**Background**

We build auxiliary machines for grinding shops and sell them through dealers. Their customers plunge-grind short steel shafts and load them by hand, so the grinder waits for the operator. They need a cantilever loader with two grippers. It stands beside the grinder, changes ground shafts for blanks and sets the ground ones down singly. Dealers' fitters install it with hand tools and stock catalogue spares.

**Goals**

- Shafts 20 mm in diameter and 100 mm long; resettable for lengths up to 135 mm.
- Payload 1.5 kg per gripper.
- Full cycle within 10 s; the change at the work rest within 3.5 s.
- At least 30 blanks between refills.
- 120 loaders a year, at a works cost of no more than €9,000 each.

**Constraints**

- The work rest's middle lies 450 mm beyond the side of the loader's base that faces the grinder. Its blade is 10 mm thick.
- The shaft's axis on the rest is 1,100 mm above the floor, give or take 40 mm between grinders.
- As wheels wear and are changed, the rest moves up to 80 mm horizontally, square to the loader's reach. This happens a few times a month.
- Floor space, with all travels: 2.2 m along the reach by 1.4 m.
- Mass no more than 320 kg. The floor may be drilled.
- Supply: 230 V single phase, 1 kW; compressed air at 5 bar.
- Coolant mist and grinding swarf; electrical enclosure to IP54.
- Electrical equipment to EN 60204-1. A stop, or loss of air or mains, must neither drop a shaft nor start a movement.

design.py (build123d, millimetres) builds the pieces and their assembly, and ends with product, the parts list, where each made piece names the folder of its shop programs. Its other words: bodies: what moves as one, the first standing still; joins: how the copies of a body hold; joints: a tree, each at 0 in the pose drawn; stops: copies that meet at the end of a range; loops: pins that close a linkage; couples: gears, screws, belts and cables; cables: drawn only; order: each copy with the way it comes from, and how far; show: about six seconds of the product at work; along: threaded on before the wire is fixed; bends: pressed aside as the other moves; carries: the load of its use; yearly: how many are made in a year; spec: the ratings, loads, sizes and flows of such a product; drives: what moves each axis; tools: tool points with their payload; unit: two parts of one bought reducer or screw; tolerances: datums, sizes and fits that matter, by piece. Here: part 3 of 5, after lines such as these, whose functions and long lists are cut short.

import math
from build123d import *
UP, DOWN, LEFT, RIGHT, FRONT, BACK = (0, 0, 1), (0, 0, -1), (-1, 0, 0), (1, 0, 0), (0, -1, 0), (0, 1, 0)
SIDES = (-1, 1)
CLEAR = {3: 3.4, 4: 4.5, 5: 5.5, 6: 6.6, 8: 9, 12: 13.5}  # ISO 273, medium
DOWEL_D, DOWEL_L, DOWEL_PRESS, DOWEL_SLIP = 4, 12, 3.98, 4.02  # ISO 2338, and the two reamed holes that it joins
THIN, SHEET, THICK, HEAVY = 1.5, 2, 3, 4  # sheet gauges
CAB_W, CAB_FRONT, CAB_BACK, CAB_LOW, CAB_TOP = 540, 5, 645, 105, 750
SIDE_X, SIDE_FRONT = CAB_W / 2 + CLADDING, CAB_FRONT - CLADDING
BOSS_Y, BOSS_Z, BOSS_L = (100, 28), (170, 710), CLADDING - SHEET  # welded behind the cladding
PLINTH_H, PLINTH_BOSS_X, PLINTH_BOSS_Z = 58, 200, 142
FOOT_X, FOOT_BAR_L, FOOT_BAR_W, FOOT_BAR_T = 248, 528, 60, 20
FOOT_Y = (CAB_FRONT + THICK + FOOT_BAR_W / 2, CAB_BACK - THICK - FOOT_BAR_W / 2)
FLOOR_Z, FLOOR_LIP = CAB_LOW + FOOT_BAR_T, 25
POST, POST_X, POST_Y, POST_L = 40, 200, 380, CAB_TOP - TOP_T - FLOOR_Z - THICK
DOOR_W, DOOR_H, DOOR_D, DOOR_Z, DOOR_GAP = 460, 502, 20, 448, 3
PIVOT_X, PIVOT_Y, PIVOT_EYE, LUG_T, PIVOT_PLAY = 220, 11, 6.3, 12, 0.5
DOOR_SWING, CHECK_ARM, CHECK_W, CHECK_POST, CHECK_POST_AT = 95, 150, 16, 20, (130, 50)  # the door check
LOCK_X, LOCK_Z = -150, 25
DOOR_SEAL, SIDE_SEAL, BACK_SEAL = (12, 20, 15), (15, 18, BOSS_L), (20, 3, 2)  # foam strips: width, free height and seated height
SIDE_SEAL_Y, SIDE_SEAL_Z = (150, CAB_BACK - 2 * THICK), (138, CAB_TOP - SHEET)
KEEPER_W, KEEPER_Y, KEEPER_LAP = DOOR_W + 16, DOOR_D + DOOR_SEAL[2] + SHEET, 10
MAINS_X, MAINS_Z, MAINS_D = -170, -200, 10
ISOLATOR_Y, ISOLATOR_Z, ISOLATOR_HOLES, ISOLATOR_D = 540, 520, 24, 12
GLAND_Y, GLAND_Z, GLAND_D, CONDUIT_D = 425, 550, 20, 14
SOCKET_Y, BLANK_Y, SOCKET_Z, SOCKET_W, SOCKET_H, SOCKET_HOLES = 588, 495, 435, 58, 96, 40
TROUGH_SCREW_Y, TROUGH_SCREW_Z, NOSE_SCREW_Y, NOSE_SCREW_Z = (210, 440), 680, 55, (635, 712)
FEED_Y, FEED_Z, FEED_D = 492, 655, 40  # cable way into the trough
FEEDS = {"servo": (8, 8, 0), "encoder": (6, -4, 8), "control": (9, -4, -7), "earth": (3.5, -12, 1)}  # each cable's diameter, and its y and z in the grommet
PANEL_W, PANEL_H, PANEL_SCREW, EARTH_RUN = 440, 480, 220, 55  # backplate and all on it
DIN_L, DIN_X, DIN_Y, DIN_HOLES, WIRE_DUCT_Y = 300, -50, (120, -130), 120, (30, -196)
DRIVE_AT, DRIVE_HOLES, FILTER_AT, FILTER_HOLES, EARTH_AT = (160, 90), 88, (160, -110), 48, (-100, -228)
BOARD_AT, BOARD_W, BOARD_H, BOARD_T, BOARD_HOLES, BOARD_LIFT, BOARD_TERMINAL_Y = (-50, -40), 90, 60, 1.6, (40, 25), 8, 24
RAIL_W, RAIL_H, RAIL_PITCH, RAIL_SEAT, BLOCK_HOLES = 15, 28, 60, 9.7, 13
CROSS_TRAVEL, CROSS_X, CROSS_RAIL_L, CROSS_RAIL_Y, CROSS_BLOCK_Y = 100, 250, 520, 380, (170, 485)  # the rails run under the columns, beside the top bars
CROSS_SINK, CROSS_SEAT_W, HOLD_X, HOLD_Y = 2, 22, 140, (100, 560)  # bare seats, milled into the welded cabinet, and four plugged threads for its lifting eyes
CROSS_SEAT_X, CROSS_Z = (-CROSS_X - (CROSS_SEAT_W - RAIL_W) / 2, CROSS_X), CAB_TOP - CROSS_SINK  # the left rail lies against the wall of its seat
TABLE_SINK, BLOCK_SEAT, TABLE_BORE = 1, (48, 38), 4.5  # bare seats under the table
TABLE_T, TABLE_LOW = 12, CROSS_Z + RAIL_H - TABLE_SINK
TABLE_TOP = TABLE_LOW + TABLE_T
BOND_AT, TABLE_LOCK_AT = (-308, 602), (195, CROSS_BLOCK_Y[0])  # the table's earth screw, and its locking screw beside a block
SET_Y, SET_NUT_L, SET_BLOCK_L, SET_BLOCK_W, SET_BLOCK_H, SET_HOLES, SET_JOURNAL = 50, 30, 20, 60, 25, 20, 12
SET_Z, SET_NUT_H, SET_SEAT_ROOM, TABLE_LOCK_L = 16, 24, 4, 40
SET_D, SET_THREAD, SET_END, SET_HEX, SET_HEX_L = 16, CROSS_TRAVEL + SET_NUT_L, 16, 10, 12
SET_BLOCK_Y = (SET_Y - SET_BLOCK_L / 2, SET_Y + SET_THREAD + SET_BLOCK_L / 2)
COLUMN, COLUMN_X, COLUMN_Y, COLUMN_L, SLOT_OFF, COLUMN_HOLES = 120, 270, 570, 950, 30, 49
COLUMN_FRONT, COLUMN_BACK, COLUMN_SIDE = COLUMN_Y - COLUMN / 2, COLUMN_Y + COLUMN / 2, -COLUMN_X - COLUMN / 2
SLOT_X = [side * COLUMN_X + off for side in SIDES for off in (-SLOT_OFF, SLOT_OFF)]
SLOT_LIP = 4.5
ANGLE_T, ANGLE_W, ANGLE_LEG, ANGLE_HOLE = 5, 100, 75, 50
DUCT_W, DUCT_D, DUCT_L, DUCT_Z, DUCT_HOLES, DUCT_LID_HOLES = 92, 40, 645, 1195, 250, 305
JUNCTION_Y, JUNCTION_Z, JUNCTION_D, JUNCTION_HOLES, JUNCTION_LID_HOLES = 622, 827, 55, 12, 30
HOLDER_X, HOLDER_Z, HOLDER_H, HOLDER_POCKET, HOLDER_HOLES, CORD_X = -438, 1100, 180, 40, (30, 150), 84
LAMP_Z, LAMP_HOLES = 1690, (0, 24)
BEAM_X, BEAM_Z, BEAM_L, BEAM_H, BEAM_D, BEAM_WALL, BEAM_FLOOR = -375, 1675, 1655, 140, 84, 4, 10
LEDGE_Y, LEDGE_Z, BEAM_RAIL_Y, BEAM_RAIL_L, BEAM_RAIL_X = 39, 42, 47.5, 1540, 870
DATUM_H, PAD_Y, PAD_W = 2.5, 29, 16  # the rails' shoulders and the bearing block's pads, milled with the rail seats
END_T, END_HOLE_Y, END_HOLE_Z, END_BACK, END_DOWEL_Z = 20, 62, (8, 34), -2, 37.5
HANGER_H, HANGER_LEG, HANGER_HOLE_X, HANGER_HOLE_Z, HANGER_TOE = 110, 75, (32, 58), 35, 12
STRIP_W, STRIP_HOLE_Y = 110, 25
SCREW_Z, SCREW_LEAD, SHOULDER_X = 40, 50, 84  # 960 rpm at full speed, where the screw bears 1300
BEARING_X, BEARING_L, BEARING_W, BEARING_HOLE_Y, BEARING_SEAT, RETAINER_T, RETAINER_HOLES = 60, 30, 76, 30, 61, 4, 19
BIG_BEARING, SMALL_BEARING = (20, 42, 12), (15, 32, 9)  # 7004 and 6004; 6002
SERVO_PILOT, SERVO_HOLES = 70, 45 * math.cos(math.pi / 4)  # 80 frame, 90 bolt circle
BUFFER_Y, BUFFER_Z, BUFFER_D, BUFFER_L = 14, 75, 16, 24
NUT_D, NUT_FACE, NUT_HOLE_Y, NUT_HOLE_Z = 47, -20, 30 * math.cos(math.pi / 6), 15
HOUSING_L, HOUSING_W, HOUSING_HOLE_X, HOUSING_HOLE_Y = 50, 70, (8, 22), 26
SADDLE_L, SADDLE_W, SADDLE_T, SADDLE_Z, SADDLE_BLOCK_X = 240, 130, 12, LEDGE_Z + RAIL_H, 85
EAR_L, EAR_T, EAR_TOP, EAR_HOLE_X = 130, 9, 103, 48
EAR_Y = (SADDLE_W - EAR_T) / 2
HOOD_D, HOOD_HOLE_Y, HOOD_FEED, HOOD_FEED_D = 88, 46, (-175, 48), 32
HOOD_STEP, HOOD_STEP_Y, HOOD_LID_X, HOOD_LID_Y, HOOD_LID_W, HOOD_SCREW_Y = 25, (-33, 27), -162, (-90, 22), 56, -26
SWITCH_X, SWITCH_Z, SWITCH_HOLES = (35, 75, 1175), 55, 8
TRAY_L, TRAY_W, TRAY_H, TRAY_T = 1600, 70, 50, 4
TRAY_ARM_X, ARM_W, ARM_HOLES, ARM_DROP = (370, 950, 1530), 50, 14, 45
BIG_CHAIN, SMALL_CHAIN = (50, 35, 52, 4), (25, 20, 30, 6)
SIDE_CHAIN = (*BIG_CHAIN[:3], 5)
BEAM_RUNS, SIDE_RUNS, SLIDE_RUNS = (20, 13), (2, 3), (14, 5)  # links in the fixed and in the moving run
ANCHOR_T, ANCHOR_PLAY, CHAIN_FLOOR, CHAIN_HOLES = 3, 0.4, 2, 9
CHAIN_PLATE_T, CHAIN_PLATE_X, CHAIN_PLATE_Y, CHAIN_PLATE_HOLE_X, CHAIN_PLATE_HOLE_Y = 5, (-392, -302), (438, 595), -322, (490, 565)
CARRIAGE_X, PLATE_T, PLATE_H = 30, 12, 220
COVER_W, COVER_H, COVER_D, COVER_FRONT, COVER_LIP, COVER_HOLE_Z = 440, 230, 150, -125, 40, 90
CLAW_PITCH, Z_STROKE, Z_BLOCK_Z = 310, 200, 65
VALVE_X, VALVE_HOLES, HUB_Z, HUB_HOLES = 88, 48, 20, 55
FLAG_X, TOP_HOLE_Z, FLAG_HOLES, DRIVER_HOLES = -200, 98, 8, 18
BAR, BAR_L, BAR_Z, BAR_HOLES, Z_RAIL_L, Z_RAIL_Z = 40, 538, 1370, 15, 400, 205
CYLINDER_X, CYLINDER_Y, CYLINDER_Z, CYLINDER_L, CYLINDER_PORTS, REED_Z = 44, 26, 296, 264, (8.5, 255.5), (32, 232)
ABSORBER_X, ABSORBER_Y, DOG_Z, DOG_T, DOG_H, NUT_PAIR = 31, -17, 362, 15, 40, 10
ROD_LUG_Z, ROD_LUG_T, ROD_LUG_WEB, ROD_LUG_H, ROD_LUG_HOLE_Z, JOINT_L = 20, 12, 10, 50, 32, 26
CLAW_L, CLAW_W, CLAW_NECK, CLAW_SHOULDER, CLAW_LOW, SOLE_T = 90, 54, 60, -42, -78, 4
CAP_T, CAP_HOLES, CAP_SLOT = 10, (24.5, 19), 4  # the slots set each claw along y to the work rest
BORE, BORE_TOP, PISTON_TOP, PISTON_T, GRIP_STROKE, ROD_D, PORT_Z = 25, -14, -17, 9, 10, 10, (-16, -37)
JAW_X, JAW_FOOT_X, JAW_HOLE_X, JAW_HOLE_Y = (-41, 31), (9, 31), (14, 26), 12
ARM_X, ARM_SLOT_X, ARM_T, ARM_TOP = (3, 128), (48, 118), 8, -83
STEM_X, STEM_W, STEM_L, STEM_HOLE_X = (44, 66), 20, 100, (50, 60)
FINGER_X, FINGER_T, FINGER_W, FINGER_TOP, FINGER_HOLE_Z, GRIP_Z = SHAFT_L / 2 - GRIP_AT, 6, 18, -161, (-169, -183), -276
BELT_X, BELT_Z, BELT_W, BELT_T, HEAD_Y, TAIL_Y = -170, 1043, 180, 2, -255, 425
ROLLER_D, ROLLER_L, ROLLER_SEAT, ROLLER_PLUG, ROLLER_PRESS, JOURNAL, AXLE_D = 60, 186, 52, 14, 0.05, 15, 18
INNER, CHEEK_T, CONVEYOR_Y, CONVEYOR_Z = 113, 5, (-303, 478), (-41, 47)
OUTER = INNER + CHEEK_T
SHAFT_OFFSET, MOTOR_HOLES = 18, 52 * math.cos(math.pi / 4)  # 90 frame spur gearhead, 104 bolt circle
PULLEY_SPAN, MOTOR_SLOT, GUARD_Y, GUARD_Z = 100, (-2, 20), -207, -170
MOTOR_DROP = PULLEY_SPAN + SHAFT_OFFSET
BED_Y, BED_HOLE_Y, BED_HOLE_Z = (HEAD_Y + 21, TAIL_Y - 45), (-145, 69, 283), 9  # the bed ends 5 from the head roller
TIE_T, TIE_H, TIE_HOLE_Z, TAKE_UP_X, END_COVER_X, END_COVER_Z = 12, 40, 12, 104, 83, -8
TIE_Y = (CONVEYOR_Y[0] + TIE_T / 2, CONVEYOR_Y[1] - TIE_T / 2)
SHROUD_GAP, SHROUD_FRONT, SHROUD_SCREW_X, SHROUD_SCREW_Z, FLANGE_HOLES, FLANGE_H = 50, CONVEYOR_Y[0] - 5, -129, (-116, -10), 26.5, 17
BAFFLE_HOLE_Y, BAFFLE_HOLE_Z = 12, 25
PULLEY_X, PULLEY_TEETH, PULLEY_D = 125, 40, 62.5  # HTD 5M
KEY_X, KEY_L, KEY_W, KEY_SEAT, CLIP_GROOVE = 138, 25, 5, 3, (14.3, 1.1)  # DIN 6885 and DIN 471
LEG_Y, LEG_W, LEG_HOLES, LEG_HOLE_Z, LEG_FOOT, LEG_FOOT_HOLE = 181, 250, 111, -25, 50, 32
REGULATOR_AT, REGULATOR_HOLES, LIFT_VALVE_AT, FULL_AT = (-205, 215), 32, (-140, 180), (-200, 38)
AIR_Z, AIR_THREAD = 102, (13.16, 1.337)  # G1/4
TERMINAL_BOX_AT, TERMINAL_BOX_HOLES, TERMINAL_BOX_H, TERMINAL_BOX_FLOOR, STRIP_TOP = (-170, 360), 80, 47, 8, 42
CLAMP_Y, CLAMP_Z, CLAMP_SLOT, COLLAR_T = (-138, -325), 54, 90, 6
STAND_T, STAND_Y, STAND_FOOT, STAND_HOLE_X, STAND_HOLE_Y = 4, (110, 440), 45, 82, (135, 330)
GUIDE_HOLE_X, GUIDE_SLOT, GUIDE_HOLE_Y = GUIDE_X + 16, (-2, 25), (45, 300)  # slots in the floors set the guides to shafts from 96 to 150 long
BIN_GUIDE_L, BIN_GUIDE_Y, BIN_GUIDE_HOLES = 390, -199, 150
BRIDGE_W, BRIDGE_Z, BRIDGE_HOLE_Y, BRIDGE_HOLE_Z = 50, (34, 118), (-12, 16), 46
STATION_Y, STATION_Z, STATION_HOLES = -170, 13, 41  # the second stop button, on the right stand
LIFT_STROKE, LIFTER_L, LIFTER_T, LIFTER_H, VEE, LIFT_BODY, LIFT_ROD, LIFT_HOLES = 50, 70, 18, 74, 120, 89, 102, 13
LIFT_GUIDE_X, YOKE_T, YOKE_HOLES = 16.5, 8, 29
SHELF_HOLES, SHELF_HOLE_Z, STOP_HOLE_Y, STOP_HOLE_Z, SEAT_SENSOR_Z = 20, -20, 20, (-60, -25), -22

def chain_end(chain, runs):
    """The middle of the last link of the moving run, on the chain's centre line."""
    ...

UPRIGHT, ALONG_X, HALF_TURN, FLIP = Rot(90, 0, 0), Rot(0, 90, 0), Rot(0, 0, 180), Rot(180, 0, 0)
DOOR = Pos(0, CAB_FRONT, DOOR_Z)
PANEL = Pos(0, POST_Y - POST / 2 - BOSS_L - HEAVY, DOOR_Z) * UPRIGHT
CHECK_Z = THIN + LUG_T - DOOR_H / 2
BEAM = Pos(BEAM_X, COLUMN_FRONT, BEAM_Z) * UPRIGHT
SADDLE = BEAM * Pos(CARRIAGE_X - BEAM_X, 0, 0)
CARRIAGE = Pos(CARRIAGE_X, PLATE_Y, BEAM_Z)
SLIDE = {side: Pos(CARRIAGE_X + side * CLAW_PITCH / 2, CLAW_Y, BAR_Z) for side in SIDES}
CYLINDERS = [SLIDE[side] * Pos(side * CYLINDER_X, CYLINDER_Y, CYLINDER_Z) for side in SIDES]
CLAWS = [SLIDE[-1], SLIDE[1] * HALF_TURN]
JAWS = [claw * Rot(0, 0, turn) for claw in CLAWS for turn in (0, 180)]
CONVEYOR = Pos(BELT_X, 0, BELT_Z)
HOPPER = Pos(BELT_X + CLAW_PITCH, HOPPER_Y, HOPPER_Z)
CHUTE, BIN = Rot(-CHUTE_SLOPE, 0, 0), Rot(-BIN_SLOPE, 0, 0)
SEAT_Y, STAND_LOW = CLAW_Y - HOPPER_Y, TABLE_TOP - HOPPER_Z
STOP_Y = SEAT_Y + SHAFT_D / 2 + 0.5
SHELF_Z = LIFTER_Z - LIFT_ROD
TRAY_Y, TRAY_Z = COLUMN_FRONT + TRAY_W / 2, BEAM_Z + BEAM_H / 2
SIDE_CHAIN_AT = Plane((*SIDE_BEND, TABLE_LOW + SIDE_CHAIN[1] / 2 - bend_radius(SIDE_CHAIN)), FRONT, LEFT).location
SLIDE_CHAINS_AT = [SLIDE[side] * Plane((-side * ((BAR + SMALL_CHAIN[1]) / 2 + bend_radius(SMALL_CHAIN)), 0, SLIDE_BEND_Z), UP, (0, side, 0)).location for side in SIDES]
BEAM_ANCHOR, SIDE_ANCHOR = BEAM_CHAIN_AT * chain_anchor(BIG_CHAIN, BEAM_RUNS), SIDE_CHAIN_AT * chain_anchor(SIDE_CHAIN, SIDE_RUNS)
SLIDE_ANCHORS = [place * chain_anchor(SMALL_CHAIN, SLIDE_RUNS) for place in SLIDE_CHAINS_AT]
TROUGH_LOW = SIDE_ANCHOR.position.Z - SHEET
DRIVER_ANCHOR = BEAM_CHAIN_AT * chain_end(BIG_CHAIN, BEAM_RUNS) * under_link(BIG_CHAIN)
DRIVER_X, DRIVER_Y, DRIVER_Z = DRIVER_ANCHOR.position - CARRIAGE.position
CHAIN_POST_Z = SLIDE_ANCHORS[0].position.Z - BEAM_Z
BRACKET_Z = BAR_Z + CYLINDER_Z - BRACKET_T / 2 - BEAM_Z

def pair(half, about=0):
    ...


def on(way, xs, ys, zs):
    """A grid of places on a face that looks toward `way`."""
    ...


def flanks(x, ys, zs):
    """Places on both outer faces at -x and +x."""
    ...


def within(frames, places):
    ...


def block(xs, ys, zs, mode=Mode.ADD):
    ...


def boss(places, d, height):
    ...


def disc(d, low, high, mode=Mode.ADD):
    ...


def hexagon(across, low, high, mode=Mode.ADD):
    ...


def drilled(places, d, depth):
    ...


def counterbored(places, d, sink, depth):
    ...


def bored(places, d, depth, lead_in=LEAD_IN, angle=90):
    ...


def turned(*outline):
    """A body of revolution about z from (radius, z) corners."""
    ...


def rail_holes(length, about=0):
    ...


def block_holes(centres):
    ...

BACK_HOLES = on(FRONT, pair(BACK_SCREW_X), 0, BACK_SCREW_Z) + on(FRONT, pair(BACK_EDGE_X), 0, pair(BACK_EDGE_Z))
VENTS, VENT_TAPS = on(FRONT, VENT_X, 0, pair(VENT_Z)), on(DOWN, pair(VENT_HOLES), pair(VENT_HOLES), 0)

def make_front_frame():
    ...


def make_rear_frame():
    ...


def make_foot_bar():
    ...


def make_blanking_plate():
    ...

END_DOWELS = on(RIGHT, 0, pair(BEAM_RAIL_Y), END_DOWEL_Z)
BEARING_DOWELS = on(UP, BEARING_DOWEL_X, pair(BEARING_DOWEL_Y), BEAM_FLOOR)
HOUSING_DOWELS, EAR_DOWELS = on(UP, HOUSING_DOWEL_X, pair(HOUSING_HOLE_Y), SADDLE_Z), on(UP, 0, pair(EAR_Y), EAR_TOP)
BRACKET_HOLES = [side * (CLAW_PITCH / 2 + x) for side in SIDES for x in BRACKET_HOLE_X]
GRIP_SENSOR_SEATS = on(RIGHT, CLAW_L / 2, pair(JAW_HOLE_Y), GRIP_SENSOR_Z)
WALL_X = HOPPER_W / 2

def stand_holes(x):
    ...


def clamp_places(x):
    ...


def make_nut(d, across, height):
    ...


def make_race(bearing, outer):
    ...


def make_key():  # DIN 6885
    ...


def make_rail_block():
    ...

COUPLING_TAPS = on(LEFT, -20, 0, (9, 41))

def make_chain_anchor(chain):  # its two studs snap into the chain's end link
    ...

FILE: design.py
def make_valve_block(stations):
    with BuildPart() as valves:
        block(pair(10 * stations + 8), pair(VALVE_HOLES + 6), (0, 22))
        with Locations((0, 0, 36)):
            with GridLocations(20, 1, stations, 1):
                Box(18, 56, 28)
        with Locations((0, 34, 38)):  # coils
            with GridLocations(20, 1, stations, 1):
                Box(16, 14, 24)
        boss(on(UP, pair(6), -36, 22), 6, 3)  # the check valves' hand releases
        counterbored(on(UP, 0, pair(VALVE_HOLES), 22), 4, 10, 22)
    return valves.part


def make_signal_hub():
    with BuildPart() as hub:
        block(pair(15), pair(HUB_HOLES + 7), (0, 12))
        boss(on(UP, 0, (-36, -12, 12, 36), 12), 12, 5)
        drilled(on(UP, 0, pair(HUB_HOLES), 12), CLEAR[4], 12)
    return hub.part


AIR_OUTLET = on(BACK, 0, 20, AIR_Z)


def make_air_regulator():
    with BuildPart() as unit:
        block(pair(24), pair(REGULATOR_HOLES + 8), (0, 3))  # its foot bracket
        block((20, 24), pair(20), (3, 115))
        block(pair(20), pair(20), (85, 120))
        turned((0, 15), (5, 15), (5, 25), (17, 35), (17, 85), (15, 120), (15, 150), (0, 150))
        boss(on(LEFT, -20, 0, AIR_Z), 32, 16)  # gauge with pressure switch
        drilled(on(UP, 0, pair(REGULATOR_HOLES), 3), CLEAR[5], 3)
        drilled(AIR_OUTLET, AIR_THREAD[0], 11)
    return unit.part


def make_dump_valve():  # screwed into the regulator's outlet; without current it shuts the supply and vents all behind it
    with BuildPart() as valve:
        block(pair(20), pair(17), (0, 40))
        disc(AIR_THREAD[0], -9, 0)
        block(pair(11), (-47, -17), (5, 35))  # coil
        boss(on(BACK, 0, 17, 20), 16, 30)  # silencer
    return valve.part


LIFT_TAPS, LIFT_PORTS = on(DOWN, pair(LIFT_HOLES), pair(LIFT_HOLES), 0), on(FRONT, 0, -20, (6, LIFT_BODY - 6))


def make_lift_cylinder():  # with two guide rods, so that the lifter can't turn
    with BuildPart() as body:
        block(pair(22), pair(20), (0, LIFT_BODY))
        chamfer(body.edges().filter_by(Axis.Z), 3)
        disc(25, 14, 24 + LIFT_STROKE, Mode.SUBTRACT)
        disc(10.1, 14, LIFT_BODY, Mode.SUBTRACT)
        drilled(on(UP, pair(LIFT_GUIDE_X), 0, LIFT_BODY), 6.06, LIFT_BODY - 12)
        drilled(LIFT_TAPS, 5, 11)
        drilled(LIFT_PORTS, 5, 5.5)
    return body.part


def make_lift_rod():
    with BuildPart() as rod:
        turned((0, 14), (12.45, 14), (12.45, 24), (5, 24), (5, LIFT_ROD), (0, LIFT_ROD))
        block(pair(LIFTER_L / 2), pair(LIFTER_T / 2), (LIFT_ROD - YOKE_T, LIFT_ROD))
        boss(on(UP, pair(LIFT_GUIDE_X), 0, 14), 6, LIFT_ROD - 14)
        drilled(on(UP, pair(YOKE_HOLES), 0, LIFT_ROD), CLEAR[6], YOKE_T)
    return rod.part


MOTOR_TAPS = on(UP, pair(MOTOR_HOLES), pair(MOTOR_HOLES), 0)


def make_gear_motor():
    """90 frame: the flange lies on z = 0, the body below it, the terminal box toward +y."""
    with BuildPart() as motor:
        with BuildSketch():
            RectangleRounded(90, 90, 6)
        extrude(amount=-78)
        disc(88, -200, -78)
        with BuildSketch(Plane.XY.offset(-200)) as cowl:
            Rectangle(94, 94)
            chamfer(cowl.vertices(), 20)
        extrude(amount=-48)
        with BuildSketch(Plane.XY.offset(-248)):
            with GridLocations(1, 10, 1, 6):
                SlotOverall(56, 4)
        extrude(amount=3, mode=Mode.SUBTRACT)
        block(pair(28), (35, 82), (-170, -85))
        boss(on(UP, 0, -SHAFT_OFFSET, 0), 34, 4)
        drilled(MOTOR_TAPS, 6, 14)
        drilled(on(UP, 0, -SHAFT_OFFSET, 4), JOURNAL + 0.2, 34)
    return motor.part


def make_gear_shaft():
    with BuildPart() as shaft:
        disc(JOURNAL, -29.9, 42)
        add(make_key().moved(Pos(0, 0, KEY_X - INNER)))
    return shaft.part


PULLEY_TAP = on(RIGHT, 19, 0, 5)


def make_pulley():
    with BuildPart() as pulley:
        with BuildSketch(Plane.XY.offset(11)):
            Circle(PULLEY_D / 2)
            with PolarLocations(PULLEY_D / 2 - 0.6, PULLEY_TEETH):
                Circle(1.55, mode=Mode.SUBTRACT)
        extrude(amount=27)
        disc(38, 0, 10)
        disc(69, 10, 11)
        disc(69, 38, 39)
        Hole(JOURNAL / 2 + 0.01)
        block((0, JOURNAL / 2 + 2.3), pair(2.51), (0, 39), Mode.SUBTRACT)
        drilled(PULLEY_TAP, 5, 10)
    return pulley.part


def make_belt(span, wheel, thickness, width):
    with BuildPart() as belt:
        with BuildSketch(Plane.YZ):
            SlotCenterToCenter(span, wheel + 2 * thickness)
            SlotCenterToCenter(span, wheel, mode=Mode.SUBTRACT)
        extrude(amount=width / 2, both=True)
    return belt.part


def make_flange_housing():
    with BuildPart() as housing:
        with BuildSketch():
            SlotCenterToCenter(2 * FLANGE_HOLES, 15, rotation=90)
        extrude(amount=7)
        disc(40, 0, 13)
        disc(20, 0, 2, Mode.SUBTRACT)
        disc(22.1, 2, 13, Mode.SUBTRACT)
        drilled(on(UP, 0, pair(FLANGE_HOLES), 7), CLEAR[6], 7)
    return housing.part


def make_flange_insert():
    with BuildPart() as insert:
        disc(22, 2.05, FLANGE_H)
        bored(on(UP, 0, 0, FLANGE_H), JOURNAL, FLANGE_H)
    return insert.part


def make_column_cap():
    with BuildPart() as cap:
        with BuildSketch():
            RectangleRounded(COLUMN, COLUMN, 4)
        extrude(amount=4)
        with BuildSketch():
            RectangleRounded(88.08, 88.08, 16)
            RectangleRounded(83, 83, 13.5, mode=Mode.SUBTRACT)
        extrude(amount=-12)
    return cap.part


def make_lamp_stalk():
    with BuildPart() as stalk:
        turned((0, 40), (7, 40), (7, 232), (12, 240), (12, 256), (22, 262), (22, 298), (19, 298), (19, 301), (20, 301), (20, 305), (8, 305), (8, 370), (0, 370))
        block((-14, 20), pair(15), (38, 40))
        block((18, 20), pair(15), (-12, 40))
        drilled(on(LEFT, 18, 0, LAMP_HOLES), CLEAR[5], 2)
        disc(8, 38, 270, Mode.SUBTRACT)
    return stalk.part


def make_lamp_lens():
    with BuildPart() as lens:
        turned((19, 301), (19, 298), (22, 298), (22, 338), (21, 340), (22, 342), (22, 378), (18, 382), (0, 382), (0, 379), (17, 379), (20, 376), (20, 301))
    return lens.part


def make_pendant():
    with BuildPart() as pendant:
        with BuildSketch(Plane.XZ):
            with Locations((0, 116)):
                RectangleRounded(104, 232, 14)
        extrude(amount=17.5, both=True)
        fillet(pendant.edges().filter_by(Plane.XZ), 4)
        block(pair(40), (16.5, 17.5), (120, 175), Mode.SUBTRACT)  # screen and keys
        boss(on(BACK, (-30, -10, 10, 30), 17.5, (45, 70, 95)), 13, 1)
        boss(on(DOWN, CORD_X - 56, 0, 0), 20, 32)
    return pendant.part


def make_stop_button():
    with BuildPart() as button:
        turned((0, 0), (9, 0), (9, 10), (16, 10), (16, 16), (10, 20), (0, 20))
    return button.part


def make_station_box():
    with BuildPart() as box:
        with BuildSketch():
            RectangleRounded(68, 68, 5)
        extrude(amount=53)
        block(pair(STATION_HOLES + 6), pair(7), (0, THICK))
        boss(on(RIGHT, 34, -20, 25), 14, 12)  # gland
        drilled(on(UP, pair(STATION_HOLES), 0, THICK), CLEAR[4], THICK)
    return box.part

JUNCTION_TAPS = on(UP, pair(JUNCTION_LID_HOLES), 0, JUNCTION_D)


def make_junction_box():
    with BuildPart() as box:
        with BuildSketch():
            RectangleRounded(96, 62, 3)
        extrude(amount=JUNCTION_D)
        block(pair(45), pair(28), (SHEET, JUNCTION_D), Mode.SUBTRACT)
        for side in SIDES:
            block((side * (JUNCTION_LID_HOLES - 5), side * 45), pair(5), (JUNCTION_D - 14, JUNCTION_D))
        block(pair(36), pair(6), (SHEET, 36))  # terminal strip
        drilled(JUNCTION_TAPS, 4, 10)
        drilled(on(DOWN, COLUMN_Y + SLOT_OFF - JUNCTION_Y, pair(JUNCTION_HOLES), 0), CLEAR[5], SHEET)
        drilled(on(LEFT, -48, 0, 20), 22, 3)
        block((-42, -12), (-31, -28), (6, 36), Mode.SUBTRACT)  # up into the duct
    return box.part


def make_junction_lid():
    with BuildPart() as lid:
        with BuildSketch(Plane.XY.offset(JUNCTION_D)):
            RectangleRounded(96, 62, 3)
        extrude(amount=THICK)
        drilled(within(Pos(0, 0, THICK), JUNCTION_TAPS), CLEAR[4], THICK)
    return lid.part


def make_lock_housing():
    with BuildPart() as housing:
        with BuildSketch():
            with Locations((0, -24)):
                SlotOverall(96, 30, rotation=90)
        extrude(amount=8)
        chamfer(housing.edges().group_by(Axis.Z)[-1], 2)
        boss(on(UP, 0, -52, 8), 14, 2)  # key cylinder
        disc(GLAND_D, -KEEPER_Y, 0)
        Hole(5.05)
    return housing.part


def make_lock_lever():
    with BuildPart() as lever:
        with BuildSketch(Plane.XY.offset(16).rotated((0, 0, -20))):
            with Locations((38, 0)):
                SlotOverall(98, 22)
        extrude(amount=8)
        disc(20, 8.1, 16)
        disc(10, -KEEPER_Y - THICK - 0.1, 8.1)
    return lever.part


def make_lock_tongue():
    reach = DOOR_W / 2 + LOCK_X
    with BuildPart() as tongue:
        with BuildSketch(Plane.XY.offset(-KEEPER_Y - 0.1)):
            SlotCenterPoint((-reach / 2, 0), (0, 0), 20)
        extrude(amount=-THICK)
        Hole(5)
    return tongue.part


ISOLATOR_TAPS = on(UP, pair(ISOLATOR_HOLES), pair(ISOLATOR_HOLES), -SHEET)


def make_isolator_plate():
    with BuildPart() as plate:
        with BuildSketch():
            RectangleRounded(64, 64, 4)
        extrude(amount=3)
        disc(44, 3, 16)
        Hole(4.05)
        drilled(on(UP, pair(ISOLATOR_HOLES), pair(ISOLATOR_HOLES), 3), CLEAR[4], 3)
    return plate.part


def make_isolator_body():
    with BuildPart() as body:
        block(pair(29), pair(29), (-52, -SHEET))
        drilled(ISOLATOR_TAPS, 4, 10)
        drilled(on(UP, 0, 0, -SHEET), 8.1, 14)
    return body.part


def make_isolator_knob():
    with BuildPart() as knob:
        turned((0, -15), (4, -15), (4, 16.1), (27, 16.1), (27, 24), (24, 27), (0, 27))
        with BuildSketch(Plane.XY.offset(27)):
            SlotOverall(46, 12, rotation=90)
        extrude(amount=14)
    return knob.part


def make_grinder_socket():
    with BuildPart() as socket:
        add(make_blanking_plate())
        block(pair(17), pair(30), (-25, 8))
        block(pair(14), pair(27), (3, 8), Mode.SUBTRACT)
        drilled(on(UP, pair(6), list(range(-21, 22, 6)), 3), 3, 8)
    return socket.part


def make_gland(bore):
    with BuildPart() as gland:
        turned((0, -10), (GLAND_D / 2, -10), (GLAND_D / 2, 0), (12, 0), (12, 24), (10, 28), (0, 28))
        hexagon(26, 0, 6)
        Hole(bore / 2)
    return gland.part


def make_mains_plug():
    with BuildPart() as plug:
        turned((0, 0), (12, 0), (22, 30), (25, 80), (25, 85), (21.7, 85), (21.7, 122), (19, 122), (19, 87), (0, 87))
        boss(within(Pos(0, 0, 87), PolarLocations(8.75, 3).locations), 5, 32)
    return plug.part


def make_air_plug():
    with BuildPart() as plug:
        turned((3.5, 0), (6, 0), (6, 22), (4.8, 24), (6, 27), (5, 34), (3.5, 34))
        add(make_nut(7, 15, 14))
    return plug.part


TERMINAL_LID_TAPS, TERMINAL_STRIP_TAPS = on(UP, pair(35), pair(28), TERMINAL_BOX_H), on(UP, pair(45), 0, TERMINAL_BOX_FLOOR)


def make_terminal_box():
    with BuildPart() as box:
        block(pair(70), pair(35), (0, TERMINAL_BOX_H))
        fillet(box.edges().filter_by(Axis.Z), 3)
        block(pair(67), pair(32), (TERMINAL_BOX_FLOOR, TERMINAL_BOX_H), Mode.SUBTRACT)
        block(pair(TERMINAL_BOX_HOLES + 8), pair(12), (0, THICK))
        boss(within(Pos(0, 0, -TERMINAL_BOX_H), TERMINAL_LID_TAPS), 10, TERMINAL_BOX_H)
        drilled(TERMINAL_LID_TAPS, 4, 10)
        drilled(TERMINAL_STRIP_TAPS, 4, TERMINAL_BOX_FLOOR)
        drilled(on(UP, pair(TERMINAL_BOX_HOLES), 0, THICK), CLEAR[5], THICK)
        for glands, d in ((on(FRONT, 58, -32, 22), 16), (on(FRONT, 0, -32, 36), 12), (on(FRONT, 20, -32, 12) + on(FRONT, -20, -32, 25), 4), (on(RIGHT, 67, 14, 25), 5),
                          (on(FRONT, -58, -32, 25) + on(BACK, 50, 32, 25) + on(RIGHT, 67, -10, 25), 3)):
            boss(glands, d + 6, 11)
            drilled(within(glands, [Pos(0, 0, 11)]), d, 11)
    return box.part


def make_terminal_lid():
    with BuildPart() as lid:
        block(pair(70), pair(35), (0, THICK))
        fillet(lid.edges().filter_by(Axis.Z), 3)
        boss(on(UP, pair(20), 0, THICK), 24, 15)
        drilled(on(DOWN, pair(20), 0, 0), CONDUIT_D, 18)
        drilled(within(Pos(0, 0, THICK - TERMINAL_BOX_H), TERMINAL_LID_TAPS), CLEAR[4], THICK)
    return lid.part


def make_terminal_strip():
    with BuildPart() as terminals:
        block(pair(64), pair(14), (TERMINAL_BOX_FLOOR, STRIP_TOP))
        drilled(on(UP, list(range(-36, 37, 8)), pair(9), STRIP_TOP), 4, 4)
        counterbored(within(Pos(0, 0, STRIP_TOP - TERMINAL_BOX_FLOOR), TERMINAL_STRIP_TAPS), 4, STRIP_TOP - TERMINAL_BOX_FLOOR - 5, STRIP_TOP)
    return terminals.part


def make_grommet(hole, wall):
    rim, half = hole / 2, wall / 2
    with BuildPart() as grommet:
        turned((rim - 3, -half - 2), (rim + 1, -half - 2), (rim + 1, -half), (rim, -half), (rim, half), (rim + 3, half), (rim + 3, half + 2), (rim - 3, half + 2))
    return grommet.part


def make_trough_grommet():  # its skin closes round each cable
    with BuildPart() as grommet:
        add(make_grommet(FEED_D, 2 * SHEET))
        disc(FEED_D, *pair(1))
        for d, y, z in FEEDS.values():
            drilled(on(UP, y, -z, 1), d, 2)
    return grommet.part


def make_earth_lug():
    with BuildPart() as lug:
        disc(12, 0, 1)
        block((-10, 0), pair(2), (0, 1))
        boss(on(LEFT, -8, 0, 2.8), 5, 10)
        Hole(3.2)
    return lug.part


def make_din_rail():  # EN 60715
    with BuildPart() as rail:
        with BuildSketch(Plane.YZ):
            half = [(13.5, 0), (13.5, 6.5), (17.5, 6.5), (17.5, 7.5), (12.5, 7.5), (12.5, 1)]
            Polygon(*half, *[(-y, z) for y, z in half[::-1]], align=None)
        extrude(amount=DIN_L / 2, both=True)
        drilled(on(UP, pair(DIN_HOLES), 0, 1), CLEAR[4], 1)
    return rail.part


def make_rail_device(width, height, depth, poles):
    """A device that snaps on the 35 mm rail, with a row of screw terminals on each shoulder."""
    with BuildPart() as device:
        block(pair(width / 2), pair(height / 2), (5, depth - 15))
        block(pair(width / 2), pair(height / 2 - 16), (depth - 15, depth))
        block(pair(width / 2), pair(17.5), (6.5, 7.5), Mode.SUBTRACT)
        block(pair(width / 2), pair(17), (5, 6.5), Mode.SUBTRACT)
        drilled(on(UP, [(k + 0.5) * width / poles - width / 2 for k in range(poles)], pair(height / 2 - 8), depth - 15), 4, 4)
    return device.part


def make_wire_duct():
    with BuildPart() as duct:
        block(pair(DIN_L / 2), pair(15), (0, 40))
        block(pair(DIN_L / 2), pair(13.5), (1, 40), Mode.SUBTRACT)
        with Locations((0, 0, 25)):
            with GridLocations(20, 1, 14, 1):
                Box(10, 30, 30, mode=Mode.SUBTRACT)
        drilled(on(UP, pair(DIN_HOLES), 0, 1), CLEAR[4], 1)
    return duct.part


def make_servo_drive():
    with BuildPart() as drive:
        block(pair(30), pair(DRIVE_HOLES + 7), (0, THICK))
        block(pair(30), pair(80), (THICK, 160))
        with Locations((26, 0, 70), (26, 0, 50), (26, 0, 30), (26, 0, 90)):  # cooling fins
            Box(8, 160, 12, mode=Mode.SUBTRACT)
        block((-22, -8), (-70, 20), (160, 172))  # power terminals
        block((4, 20), (-70, -35), (160, 172))  # encoder
        block((4, 20), (-20, 35), (160, 172))  # pulses
        drilled(on(UP, 0, pair(DRIVE_HOLES), THICK), CLEAR[4], THICK)
    return drive.part


def make_mains_filter():
    with BuildPart() as part:
        block(pair(25), pair(FILTER_HOLES + 7), (0, 1))
        block(pair(25), pair(40), (1, 40))
        drilled(on(UP, 0, pair(FILTER_HOLES), 1), CLEAR[4], 1)
    return part.part


# ---------------------------------------------------------------- Places

REAR = Pos(0, CAB_BACK, 0) * HALF_TURN
BACK_PANEL = REAR * Pos(0, -SHEET - BACK_SEAL[2], DOOR_Z)
TROUGH = Pos(-SIDE_X, 0, TROUGH_LOW)
BOSSES = flanks(SHEET - SIDE_X, (CAB_FRONT + BOSS_Y[0], CAB_BACK - BOSS_Y[1]), BOSS_Z)[::-1] + on(BACK, pair(PLINTH_BOSS_X), SIDE_FRONT + SHEET, PLINTH_BOSS_Z)
POST_BOSSES = within(PANEL, on(UP, pair(POST_X), pair(PANEL_SCREW), -HEAVY - BOSS_L))
SIDE_GASKETS = flanks(SHEET - SIDE_X, sum(SIDE_SEAL_Y) / 2, sum(SIDE_SEAL_Z) / 2)[::-1]
FAN, OUTLET = within(BACK_PANEL, VENTS)
FEET = on(UP, pair(FOOT_X), FOOT_Y, 0)
PIVOTS = within(DOOR, on(UP, PIVOT_X, PIVOT_Y, -DOOR_H / 2 - PIVOT_PLAY) + on(DOWN, PIVOT_X, PIVOT_Y, DOOR_H / 2 + PIVOT_PLAY))
CHECK_PINS = within(DOOR, on(UP, PIVOT_X - CHECK_ARM, PIVOT_Y, CHECK_Z) + on(UP, *CHECK_POST_AT, CHECK_Z))
LOCK = DOOR * Pos(LOCK_X, 0, LOCK_Z) * UPRIGHT
ISOLATOR, SOCKET, BLANK, GROMMET = [on(LEFT, -SIDE_X, *at)[0] for at in ((ISOLATOR_Y, ISOLATOR_Z), (SOCKET_Y, SOCKET_Z), (BLANK_Y, SOCKET_Z), (FEED_Y, FEED_Z))]
GLANDS = on(LEFT, -SIDE_X, GLAND_Y, GLAND_Z) + within(BACK_PANEL, on(FRONT, MAINS_X, 0, MAINS_Z))
BOARD, EARTH_Y = PANEL * Pos(*BOARD_AT, BOARD_LIFT), PANEL.position.Y - EARTH_RUN
# Earth points on backplate, floor, left side and door, and under the table
EARTH_BOSSES = [PANEL * Pos(*EARTH_AT), Pos(-120, EARTH_Y, FLOOR_Z + THICK), Plane((SHEET - SIDE_X, EARTH_Y - 45, 230), FRONT, RIGHT).location, DOOR * Plane((190, THIN, -170), DOWN, BACK).location]
EARTH_LUGS = within(EARTH_BOSSES, [Pos(0, 0, BOSS_L)]) + on(DOWN, *BOND_AT, TABLE_LOW)
# Width, height, depth and poles; place on the backplate
DEVICES = {"Breaker": ((36, 82, 72, 2), (-172, DIN_Y[0])), "Contactor": ((45, 78, 86, 4), (-129, DIN_Y[0])), "Power supply": ((40, 90, 105, 4), (-84, DIN_Y[0])),
           "PLC": ((140, 90, 82, 20), (12, DIN_Y[0])), "Terminal row": ((150, 50, 50, 24), (-115, DIN_Y[1])), "Safety relay": ((23, 96, 110, 3), (-20, DIN_Y[1])),
           "Motor relay": ((70, 80, 75, 6), (45, DIN_Y[1]))}
SETTING_SCREW = Pos(0, SET_Y + SET_THREAD, CROSS_Z + SET_Z) * UPRIGHT
COLUMNS = on(UP, pair(COLUMN_X), COLUMN_Y, TABLE_TOP)
HANGERS = on(UP, pair(COLUMN_X, COLUMN / 2), COLUMN_FRONT, BEAM_Z)
DUCT = Pos(COLUMN_SIDE, COLUMN_Y, DUCT_Z)
JUNCTION = on(LEFT, COLUMN_SIDE, JUNCTION_Y, JUNCTION_Z)[0]
HOLDER = Pos(HOLDER_X, COLUMN_BACK, HOLDER_Z)
PENDANT = HOLDER * Pos(56, HOLDER_POCKET / 2, SHEET)
LAMP = Pos(COLUMN_SIDE - 20, COLUMN_Y + SLOT_OFF, LAMP_Z)
AXIS = BEAM * Pos(0, 0, SCREW_Z) * ALONG_X
TIP, HOOD = BEAM * Pos(BEAM_L, 0, 0) * HALF_TURN, BEAM * Pos(0, 0, END_BACK + HOOD_D)
SERVO, COUPLING, BALL_NUT = AXIS * Pos(0, 0, -END_T), AXIS * Pos(0, 0, -5), AXIS * Pos(0, 0, CARRIAGE_X - BEAM_X + NUT_FACE)
FIXED_BEARINGS = [AXIS * Pos(0, 0, BEARING_X + k * BIG_BEARING[2]) for k in (0, 1)]
BUFFERS = within(BEAM, on(RIGHT, BEARING_X + BEARING_L, pair(BUFFER_Y), BUFFER_Z) + on(LEFT, BEAM_L, pair(BUFFER_Y), BUFFER_Z))
SWITCHES = within(BEAM, on(BACK, SWITCH_X, BEAM_H / 2, SWITCH_Z))
TRAY_ARMS = on(UP, [BEAM_X + x for x in TRAY_ARM_X], COLUMN_FRONT, TRAY_Z)
Z_RAILS = [SLIDE[side] * Plane((0, BAR / 2, 0), UP, BACK).location for side in SIDES]
VALVES, HUB = within(CARRIAGE, on(FRONT, pair(VALVE_X), 0, 0)), CARRIAGE * Pos(0, 0, HUB_Z) * UPRIGHT
ROD_ENDS = [place * Pos(0, 0, ROD_LUG_Z + ROD_LUG_T - CYLINDER_Z) for place in CYLINDERS]
CLAW_ELBOWS = [claw * Plane((CLAW_NECK / 2, 0, z), (0, 1, lean), RIGHT).location for claw in CLAWS for z, lean in zip(PORT_Z, (0, 1))]
GRIP_SENSORS = within(CLAWS, GRIP_SENSOR_SEATS)
LEGS = [Pos(BELT_X - OUTER, LEG_Y, TABLE_TOP), Pos(BELT_X + OUTER, LEG_Y, TABLE_TOP) * HALF_TURN]
REGULATOR, LIFT_VALVE, TERMINAL_BOX = [Pos(*at, TABLE_TOP) for at in (REGULATOR_AT, LIFT_VALVE_AT, TERMINAL_BOX_AT)]
DUMP_VALVE = REGULATOR * AIR_OUTLET[0]
MAINS_PLUG, AIR_PLUG = on(LEFT, 90, 730, 25)[0], on(DOWN, -135, -150, 738)[0]
HEAD_ENDS, TAIL_ENDS = within(CONVEYOR, flanks(0, HEAD_Y, 0)), within(CONVEYOR, flanks(0, TAIL_Y, 0))
FLANGE_UNITS = within(CONVEYOR, flanks(-INNER, HEAD_Y, 0))[::-1]
GEAR_MOTOR = CONVEYOR * on(LEFT, -INNER, HEAD_Y, -MOTOR_DROP)[0]
GEAR_SHAFT = GEAR_MOTOR * Pos(0, -SHAFT_OFFSET, 0)
PULLEYS = within(CONVEYOR, on(LEFT, -PULLEY_X, HEAD_Y, (-PULLEY_SPAN, 0)))
TAIL_BEARINGS = [end * Pos(0, 0, ROLLER_L / 2 - SMALL_BEARING[2]) for end in TAIL_ENDS]
SHELF, STATION = HOPPER * Pos(0, SEAT_Y, SHELF_Z), HOPPER * on(RIGHT, WALL_X + STAND_T, STATION_Y, STATION_Z)[0]
BIN_GUIDES = [HOPPER * BIN * Pos(0, BIN_GUIDE_Y, 0) * turn for turn in (HALF_TURN, Pos())]
SENSORS = within(CONVEYOR, on(RIGHT, OUTER, *FULL_AT)) + within(HOPPER, on(BACK, 0, STOP_Y + THICK, SEAT_SENSOR_Z))


def on_slides(x, zs):
    """Places that look outboard on both slides."""
    return [SLIDE[side] * place for side in SIDES for place in on((side, 0, 0), side * x, 0, zs)]


def end_screws(place, chain, runs, floor):
    return within(place * chain_end(chain, runs), on((0, -floor, 0), pair(CHAIN_HOLES), floor * (chain[1] / 2 - CHAIN_FLOOR), 0))


def slot_nuts(screws, grip):
    """The nuts in upright slots behind screws that hold a part `grip` thick."""
    ways = [screw.z_axis.direction for screw in screws]
    return [Plane(screw.position - way * (grip + SLOT_LIP), Vector(UP).cross(way), way).location for screw, way in zip(screws, ways)]


# What each set of screws holds: the screw and where its head bears
FIXINGS = {
    "cladding": ("Cap screw M6x12", within(BOSSES[:4] + BOSSES[8:], on(UP, 0, 0, BOSS_L + THICK))),
    "right side": ("Button screw M6x12", within(BOSSES[4:8], on(DOWN, 0, 0, -SHEET))),
    "holding holes": ("Set screw M8x10", on(UP, pair(HOLD_X), HOLD_Y, CAB_TOP)),
    "back panel": ("Button screw M5x12", within(BACK_PANEL, BACK_HOLES)),
    "vents": ("Button screw M4x10", within([vent * Pos(0, 0, -SHEET) for vent in (FAN, OUTLET)], VENT_TAPS)),
    "isolator": ("Button screw M4x10", within(ISOLATOR * Pos(0, 0, SHEET + 3), ISOLATOR_TAPS)),
    "socket plates": ("Button screw M4x8", within([SOCKET, BLANK], on(UP, 0, pair(SOCKET_HOLES), SHEET))),
    "trough": ("Button screw M4x8", on(RIGHT, SHEET - SIDE_X, TROUGH_SCREW_Y, TROUGH_SCREW_Z)),
    "trough nose": ("Button screw M4x8", on(LEFT, -SIDE_X - SHEET, NOSE_SCREW_Y, NOSE_SCREW_Z)),
    "backplate": ("Cap screw M6x12", within(PANEL, on(UP, pair(POST_X), pair(PANEL_SCREW), 0))),
    "device rails": ("Button screw M4x6", within(PANEL, on(UP, pair(DIN_HOLES, DIN_X), DIN_Y + WIRE_DUCT_Y, 1) + on(UP, FILTER_AT[0], pair(FILTER_HOLES, FILTER_AT[1]), 1))),
    "earth": ("Cap screw M6x12", within(EARTH_LUGS, on(UP, 0, 0, 1))),
    "servo drive": ("Button screw M4x8", within(PANEL, on(UP, DRIVE_AT[0], pair(DRIVE_HOLES, DRIVE_AT[1]), THICK))),
    "relay board": ("Cap screw M3x6", within(BOARD, on(UP, *map(pair, BOARD_HOLES), BOARD_T))),
    "cross rails": ("Cap screw M4x16", on(UP, pair(CROSS_X), rail_holes(CROSS_RAIL_L, CROSS_RAIL_Y), CROSS_Z + RAIL_SEAT)),
    "setting blocks": ("Cap screw M6x25", on(UP, pair(SET_HOLES), SET_BLOCK_Y, CROSS_Z + SET_BLOCK_H - 7)),
    "table": ("Cap screw M4x12", on(UP, block_holes(pair(CROSS_X)), block_holes(CROSS_BLOCK_Y), TABLE_TOP - TABLE_BORE)),
    "setting nut": ("Cap screw M6x25", on(UP, pair(SET_HOLES), SET_Y + SET_NUT_L / 2, TABLE_TOP)),
    "table lock": ("Set screw M8x40", on(UP, *TABLE_LOCK_AT, CAB_TOP + TABLE_LOCK_L)),
    "columns": ("Cap screw M12x35", within(COLUMNS, on(DOWN, pair(COLUMN_HOLES), pair(COLUMN_HOLES), -TABLE_T))),
    "angles to table": ("Cap screw M8x16", on(UP, SLOT_X, COLUMN_FRONT - ANGLE_HOLE, TABLE_TOP + ANGLE_T)),
    "angles": ("Cap screw M8x16", on(FRONT, SLOT_X, COLUMN_FRONT - ANGLE_T, TABLE_TOP + ANGLE_HOLE)),
    "chain plate": ("Cap screw M5x12", on(DOWN, CHAIN_PLATE_HOLE_X, CHAIN_PLATE_HOLE_Y, TABLE_LOW - CHAIN_PLATE_T)),
    "side anchor": ("Sunk screw M4x10", within(SIDE_ANCHOR, on(UP, pair(CHAIN_HOLES), 0, ANCHOR_T))),
    "side chain": ("Button screw M5x8", end_screws(SIDE_CHAIN_AT, SIDE_CHAIN, SIDE_RUNS, -1)),
    "duct": ("Button screw M5x12", within(DUCT, on(LEFT, -SHEET, pair(SLOT_OFF), pair(DUCT_HOLES)))),
    "duct lid": ("Button screw M4x8", within(DUCT, on(FRONT, -15, -DUCT_W / 2, pair(DUCT_LID_HOLES)) + on(BACK, -15, DUCT_W / 2, pair(DUCT_LID_HOLES)))),
    "junction box": ("Button screw M5x12", within(JUNCTION, on(UP, COLUMN_Y + SLOT_OFF - JUNCTION_Y, pair(JUNCTION_HOLES), SHEET))),
    "junction lid": ("Button screw M4x10", within(JUNCTION * Pos(0, 0, THICK), JUNCTION_TAPS)),
    "holder": ("Button screw M5x12", within(HOLDER, on(BACK, SLOT_X[0] - HOLDER_X, SHEET, HOLDER_HOLES))),
    "lamp": ("Button screw M5x12", within(LAMP, on(LEFT, 18, 0, LAMP_HOLES))),
    "beam brackets": ("Cap screw M8x16", within(HANGERS, on(RIGHT, ANGLE_T, pair(SLOT_OFF, COLUMN / 2), pair(HANGER_HOLE_Z)))),
    "beam": ("Cap screw M8x16", within(HANGERS, on(BACK, HANGER_HOLE_X, ANGLE_T, pair(PAD_Y)))),
    "end dowels": ("Dowel", within([frame * Pos(-DOWEL_L / 2, 0, 0) for frame in (BEAM, TIP)], END_DOWELS)),
    "bearing dowels": ("Dowel", within(BEAM * Pos(BEARING_X, 0, -DOWEL_L / 2), BEARING_DOWELS)),
    "housing dowels": ("Dowel", [SADDLE * place * Pos(0, 0, DOWEL_L / 2) * FLIP for place in HOUSING_DOWELS]),
    "ear dowels": ("Dowel", [SADDLE * place * Pos(0, 0, DOWEL_L / 2) * FLIP for place in EAR_DOWELS]),
    "beam rails": ("Cap screw M4x16", within(BEAM, on(UP, rail_holes(BEAM_RAIL_L, BEAM_RAIL_X), pair(BEAM_RAIL_Y), LEDGE_Z + RAIL_SEAT))),
    "ball nut": ("Cap screw M6x25", within(BALL_NUT, on(DOWN, pair(NUT_HOLE_Z), pair(NUT_HOLE_Y), -12))),
    "retainer": ("Cap screw M4x12", within(AXIS, on(DOWN, pair(RETAINER_HOLES), pair(RETAINER_HOLES), BEARING_X - RETAINER_T))),
    "coupling": ("Set screw M5x10", [COUPLING * tap * Pos(0, 0, -sunk) for tap, sunk in zip(COUPLING_TAPS, (1.5, 2.5))]),
    "bearing block": ("Cap screw M6x60", within(BEAM, on(UP, BEARING_X + BEARING_L / 2, pair(BEARING_HOLE_Y), BEARING_SEAT))),
    "end plates": ("Cap screw M6x25", within([BEAM, TIP], on(LEFT, 7 - END_T, pair(END_HOLE_Y), END_HOLE_Z))),
    "servo": ("Cap screw M5x20", within(SERVO, on(DOWN, pair(SERVO_HOLES), pair(SERVO_HOLES), -8))),
    "saddle": ("Cap screw M4x12", within(SADDLE, on(UP, block_holes(pair(SADDLE_BLOCK_X)), block_holes(pair(BEAM_RAIL_Y)), SADDLE_Z + SADDLE_T - 4.5))),
    "nut housing": ("Cap screw M6x16", within(SADDLE, on(UP, HOUSING_HOLE_X, pair(HOUSING_HOLE_Y), SADDLE_Z + SADDLE_T - 6.5))),
    "cover strip": ("Button screw M4x10", within([BEAM, TIP], on(UP, -END_T / 2, pair(STRIP_HOLE_Y), BEAM_D + THICK)) + within(BEAM, on(UP, BEARING_X + BEARING_L / 2, 0, BEAM_D + THICK))),
    "hood": ("Button screw M5x12", within(BEAM, on(DOWN, -END_T / 2, pair(HOOD_HOLE_Y), END_BACK - SHEET))),
    "hood lid": ("Button screw M5x8", within(HOOD, on(UP, HOOD_LID_X, HOOD_SCREW_Y, THIN))),
    "limit switches": ("Cap screw M3x10", within(SWITCHES, on(UP, pair(SWITCH_HOLES), 0, 6))),
    "tray arms": ("Cap screw M5x12", within(TRAY_ARMS, on(BACK, pair(ARM_HOLES), HEAVY, -ARM_DROP))),
    "tray": ("Sunk screw M4x8", within(TRAY_ARMS, on(UP, pair(ARM_HOLES), TRAY_W / 2, TRAY_T))),
    "beam anchors": ("Sunk screw M4x8", within([BEAM_ANCHOR, DRIVER_ANCHOR], on(UP, pair(CHAIN_HOLES), 0, ANCHOR_T))),
    "carriage": ("Cap screw M5x25", within(CARRIAGE, on(FRONT, pair(EAR_HOLE_X), 0, pair(EAR_Y)))),
    "slide blocks": ("Cap screw M4x16", within(CARRIAGE, on(BACK, block_holes(pair(CLAW_PITCH / 2)), PLATE_T, block_holes(pair(Z_BLOCK_Z))))),
    "brackets": ("Cap screw M5x20", within(CARRIAGE, on(BACK, BRACKET_HOLES, PLATE_T, BRACKET_Z) + on(BACK, 0, PLATE_T, pair(CHAIN_HOLES, CHAIN_POST_Z)))),
    "flag and driver": ("Cap screw M5x12", within(CARRIAGE, on(BACK, pair(FLAG_HOLES, FLAG_X), PLATE_T + SHEET, TOP_HOLE_Z) + on(BACK, pair(DRIVER_HOLES, DRIVER_X), PLATE_T + HEAVY, TOP_HOLE_Z))),
    "valves and hub": ("Cap screw M4x20", within(VALVES, on(UP, 0, pair(VALVE_HOLES), 12)) + within(HUB, on(UP, 0, pair(HUB_HOLES), 12))),
    "slide anchors": ("Sunk screw M4x10", within(SLIDE_ANCHORS, on(UP, pair(CHAIN_HOLES), 0, ANCHOR_T))),
    "cover": ("Button screw M4x10", within(CARRIAGE, flanks(COVER_W / 2, PLATE_T / 2, pair(COVER_HOLE_Z)))),
    "slide rails": ("Cap screw M4x16", within(Z_RAILS, on(UP, rail_holes(Z_RAIL_L, Z_RAIL_Z), 0, RAIL_SEAT))),
    "rod lugs": ("Cap screw M5x20", on_slides(BAR / 2 + ROD_LUG_WEB, pair(NUT_PAIR, ROD_LUG_Z + ROD_LUG_HOLE_Z))),
    "dogs": ("Cap screw M5x20", on_slides(BAR / 2 + ROD_LUG_WEB, pair(NUT_PAIR, DOG_Z))),
    "slide chains": ("Button screw M5x12", [screw for place in SLIDE_CHAINS_AT for screw in end_screws(place, SMALL_CHAIN, SLIDE_RUNS, 1)]),
    "claw caps": ("Cap screw M4x16", within(CLAWS, on(DOWN, pair(BAR_HOLES), pair(BAR_HOLES), 4.5 - CAP_T))),
    "claws": ("Cap screw M4x20", within(CLAWS, on(UP, *map(pair, CAP_HOLES), 0))),
    "jaw bars": ("Sunk screw M4x16", within(JAWS, on(DOWN, JAW_HOLE_X, JAW_HOLE_Y, ARM_TOP - ARM_T))),
    "stems": ("Cap screw M5x16", within(JAWS, on(UP, STEM_HOLE_X, 0, ARM_TOP))),
    "fingers": ("Cap screw M4x20", within(JAWS, on(RIGHT, STEM_X[1], 0, FINGER_HOLE_Z))),
    "legs": ("Cap screw M8x16", within(LEGS, on(UP, LEG_FOOT_HOLE, pair(LEG_HOLES), CHEEK_T))),

    "regulator": ("Cap screw M5x12", within(REGULATOR, on(UP, 0, pair(REGULATOR_HOLES), 3))),
    "terminal box": ("Cap screw M5x12", within(TERMINAL_BOX, on(UP, pair(TERMINAL_BOX_HOLES), 0, THICK))),
    "terminal strip": ("Cap screw M4x12", within(TERMINAL_BOX * Pos(0, 0, 5), TERMINAL_STRIP_TAPS)),
    "terminal lid": ("Button screw M4x10", within(TERMINAL_BOX * Pos(0, 0, THICK), TERMINAL_LID_TAPS)),
    "lift valve": ("Cap screw M4x20", within(LIFT_VALVE, on(UP, 0, pair(VALVE_HOLES), 12))),
    "drive cheek": ("Cap screw M8x16", within(CONVEYOR, on(LEFT, -OUTER - CHEEK_T, pair(LEG_HOLES, LEG_Y), LEG_HOLE_Z))),
    "plain cheek": ("Cap screw M8x16", within(CONVEYOR, on(RIGHT, OUTER + CHEEK_T, pair(LEG_HOLES, LEG_Y), LEG_HOLE_Z))),
    "standoffs": ("Shroud standoff", within(CONVEYOR, on(LEFT, -OUTER, BED_HOLE_Y, BED_HOLE_Z))),
    "flange units": ("Cap screw M6x12", within(FLANGE_UNITS, on(UP, 0, pair(FLANGE_HOLES), 7))),
    "ties": ("Cap screw M5x16", within(CONVEYOR, flanks(OUTER, TIE_Y, pair(TIE_HOLE_Z)))),
    "bed": ("Button screw M5x12", within(CONVEYOR, on(RIGHT, OUTER, BED_HOLE_Y, BED_HOLE_Z))),
    "baffle": ("Button screw M4x6", within(CONVEYOR, on(LEFT, -OUTER - THIN, GUARD_Y + BAFFLE_HOLE_Y, pair(BAFFLE_HOLE_Z)))),
    "take-up": ("Cap screw M6x60", within(CONVEYOR, on(BACK, pair(TAKE_UP_X), CONVEYOR_Y[1], 0))),
    "gear motor": ("Cap screw M6x16", within(GEAR_MOTOR * Pos(0, 0, CHEEK_T), MOTOR_TAPS)),
    "pulleys": ("Set screw M5x10", within(PULLEYS, [PULLEY_TAP[0] * Pos(0, 0, 0.5)])),
    "shroud": ("Button screw M5x8", within(CONVEYOR, on(LEFT, -OUTER - SHROUD_GAP - THIN, BED_HOLE_Y, BED_HOLE_Z))),
    "shroud front": ("Button screw M4x6", within(CONVEYOR, on(FRONT, SHROUD_SCREW_X, SHROUD_FRONT, SHROUD_SCREW_Z))),
    "end covers": ("Button screw M5x8", within(CONVEYOR, on(FRONT, pair(END_COVER_X), CONVEYOR_Y[0] - THIN, END_COVER_Z) + on(BACK, pair(END_COVER_X), CONVEYOR_Y[1] + THIN, END_COVER_Z))),
    "stands": ("Cap screw M8x16", within(HOPPER, on(UP, pair(STAND_HOLE_X), STAND_HOLE_Y, STAND_LOW + STAND_T))),
    "chute": ("Button screw M5x12", within(HOPPER, stand_holes(WALL_X + STAND_T)[:4])),
    "bin": ("Button screw M5x12", within(HOPPER, stand_holes(WALL_X + STAND_T)[4:])),
    "shelf": ("Button screw M5x12", within(SHELF, flanks(WALL_X + STAND_T, pair(SHELF_HOLES), SHELF_HOLE_Z))),
    "stop": ("Button screw M5x12", within(HOPPER, flanks(WALL_X + STAND_T, STOP_Y + STOP_HOLE_Y, STOP_HOLE_Z))),
    "bridge on bin": ("Button screw M5x10", within(HOPPER, flanks(WALL_X + THICK, BRIDGE_HOLE_Y[0], BRIDGE_HOLE_Z))),
    "bridge on chute": ("Button screw M5x10", within(HOPPER, flanks(WALL_X + THICK, BRIDGE_HOLE_Y[1], BRIDGE_HOLE_Z))),
    "left guide": ("Button screw M5x10", within(HOPPER * CHUTE, on(DOWN, -GUIDE_HOLE_X, GUIDE_HOLE_Y, 0))),
    "right guide": ("Button screw M5x10", within(HOPPER * CHUTE, on(DOWN, GUIDE_HOLE_X, GUIDE_HOLE_Y, 0))),
    "bin guides": ("Button screw M5x10", within(BIN_GUIDES, on(DOWN, GUIDE_HOLE_X, pair(BIN_GUIDE_HOLES), 0))),
    "gate clamps": ("Clamp knob", within(HOPPER, clamp_places(WALL_X + COLLAR_T))),
    "stop station": ("Button screw M4x8", within(STATION, on(UP, pair(STATION_HOLES), 0, THICK))),
    "lift cylinder": ("Cap screw M5x12", within(SHELF * Pos(0, 0, -THICK), LIFT_TAPS)),
    "lifter": ("Cap screw M6x20", within(SHELF, on(DOWN, pair(YOKE_HOLES), 0, LIFT_ROD - YOKE_T))),
}
SLOT_GRIPS = {"angles": ANGLE_T, "beam brackets": ANGLE_T, "junction box": SHEET, "duct": SHEET, "holder": SHEET, "lamp": SHEET, "rod lugs": ROD_LUG_WEB, "dogs": ROD_LUG_WEB, "slide chains": CHAIN_FLOOR}
FIXINGS |= {f"{name} nuts": ("Slot nut M8" if "M8" in FIXINGS[name][0] else "Slot nut M5", slot_nuts(FIXINGS[name][1], grip)) for name, grip in SLOT_GRIPS.items()}
# Sheets too thin to tap: their weld nut, and for each set of screws the grip between head and nut
NUTTED = {
    "Rear frame": ("Weld nut M5", {"back panel": SHEET + BACK_SEAL[2] + THICK}),
    "Left side": ("Weld nut M4", {"socket plates": 2 * SHEET, "trough nose": 2 * SHEET}),
    "Chain trough": ("Weld nut M4", {"trough": 2 * SHEET, "side anchor": ANCHOR_T + SHEET}),
    "Duct base": ("Weld nut M4", {"duct lid": THIN + SHEET}),
    "Drive cheek": ("Weld nut M8", {"drive cheek": 2 * CHEEK_T}),
    "Plain cheek": ("Weld nut M8", {"plain cheek": 2 * CHEEK_T}),
    "Belt bed": ("Stainless weld nut", {"bed": CHEEK_T + SHEET, "standoffs": CHEEK_T + SHEET}),
    "Hopper chute": ("Weld nut M5", {"chute": STAND_T + THICK, "bridge on chute": 2 * THICK}),
    "Hopper bin": ("Weld nut M5", {"bin": STAND_T + THICK, "bridge on bin": 2 * THICK}),
    "Lifter shelf": ("Weld nut M5", {"shelf": STAND_T + THICK}),
    "Blank stop": ("Weld nut M5", {"stop": STAND_T + THICK}),
    "Motor hood": ("Weld nut M5", {"hood lid": THIN + SHEET}),
    "Left guide": ("Stainless weld nut", {"left guide": 2 * THICK}),
    "Right guide": ("Stainless weld nut", {"right guide": 2 * THICK}),
    "Bin guide": ("Stainless weld nut", {"bin guides": 2 * THICK}),
    "Gate arm": ("Weld nut M8", {"gate clamps": COLLAR_T + THICK}),
}
PAIRED = {"Bin guide": 2, "Gate arm": 2}  # their copies share the nuts
FIXINGS |= {piece: (nut, [screw * Pos(0, 0, -grip) * FLIP for name, grip in grips.items() for screw in FIXINGS[name][1]]) for piece, (nut, grips) in NUTTED.items()}


def fitted(piece, shape):
    """A copy of the screw or nut in every place where it is used."""
    return [place * shape for name, places in FIXINGS.values() if name == piece for place in places]


def each(places, shape, shift=Pos()):
    return [place * shift * shape for place in places]


def on_rail(device):
    sizes, at = DEVICES[device]
    return PANEL * Pos(*at) * make_rail_device(*sizes)


if __name__ == "__main__":
    rail_block, outer_race, inner_race, big_anchor = make_rail_block(), make_race(BIG_BEARING, True), make_race(BIG_BEARING, False), make_chain_anchor(BIG_CHAIN)
    assembly = Compound(children=[
        Pos(0, CAB_FRONT, 0) * make_front_frame(),  # Front frame-1
        REAR * make_rear_frame(),  # Rear frame-1
        *each(on(UP, 0, FOOT_Y, CAB_LOW), make_foot_bar()),  # Foot bar
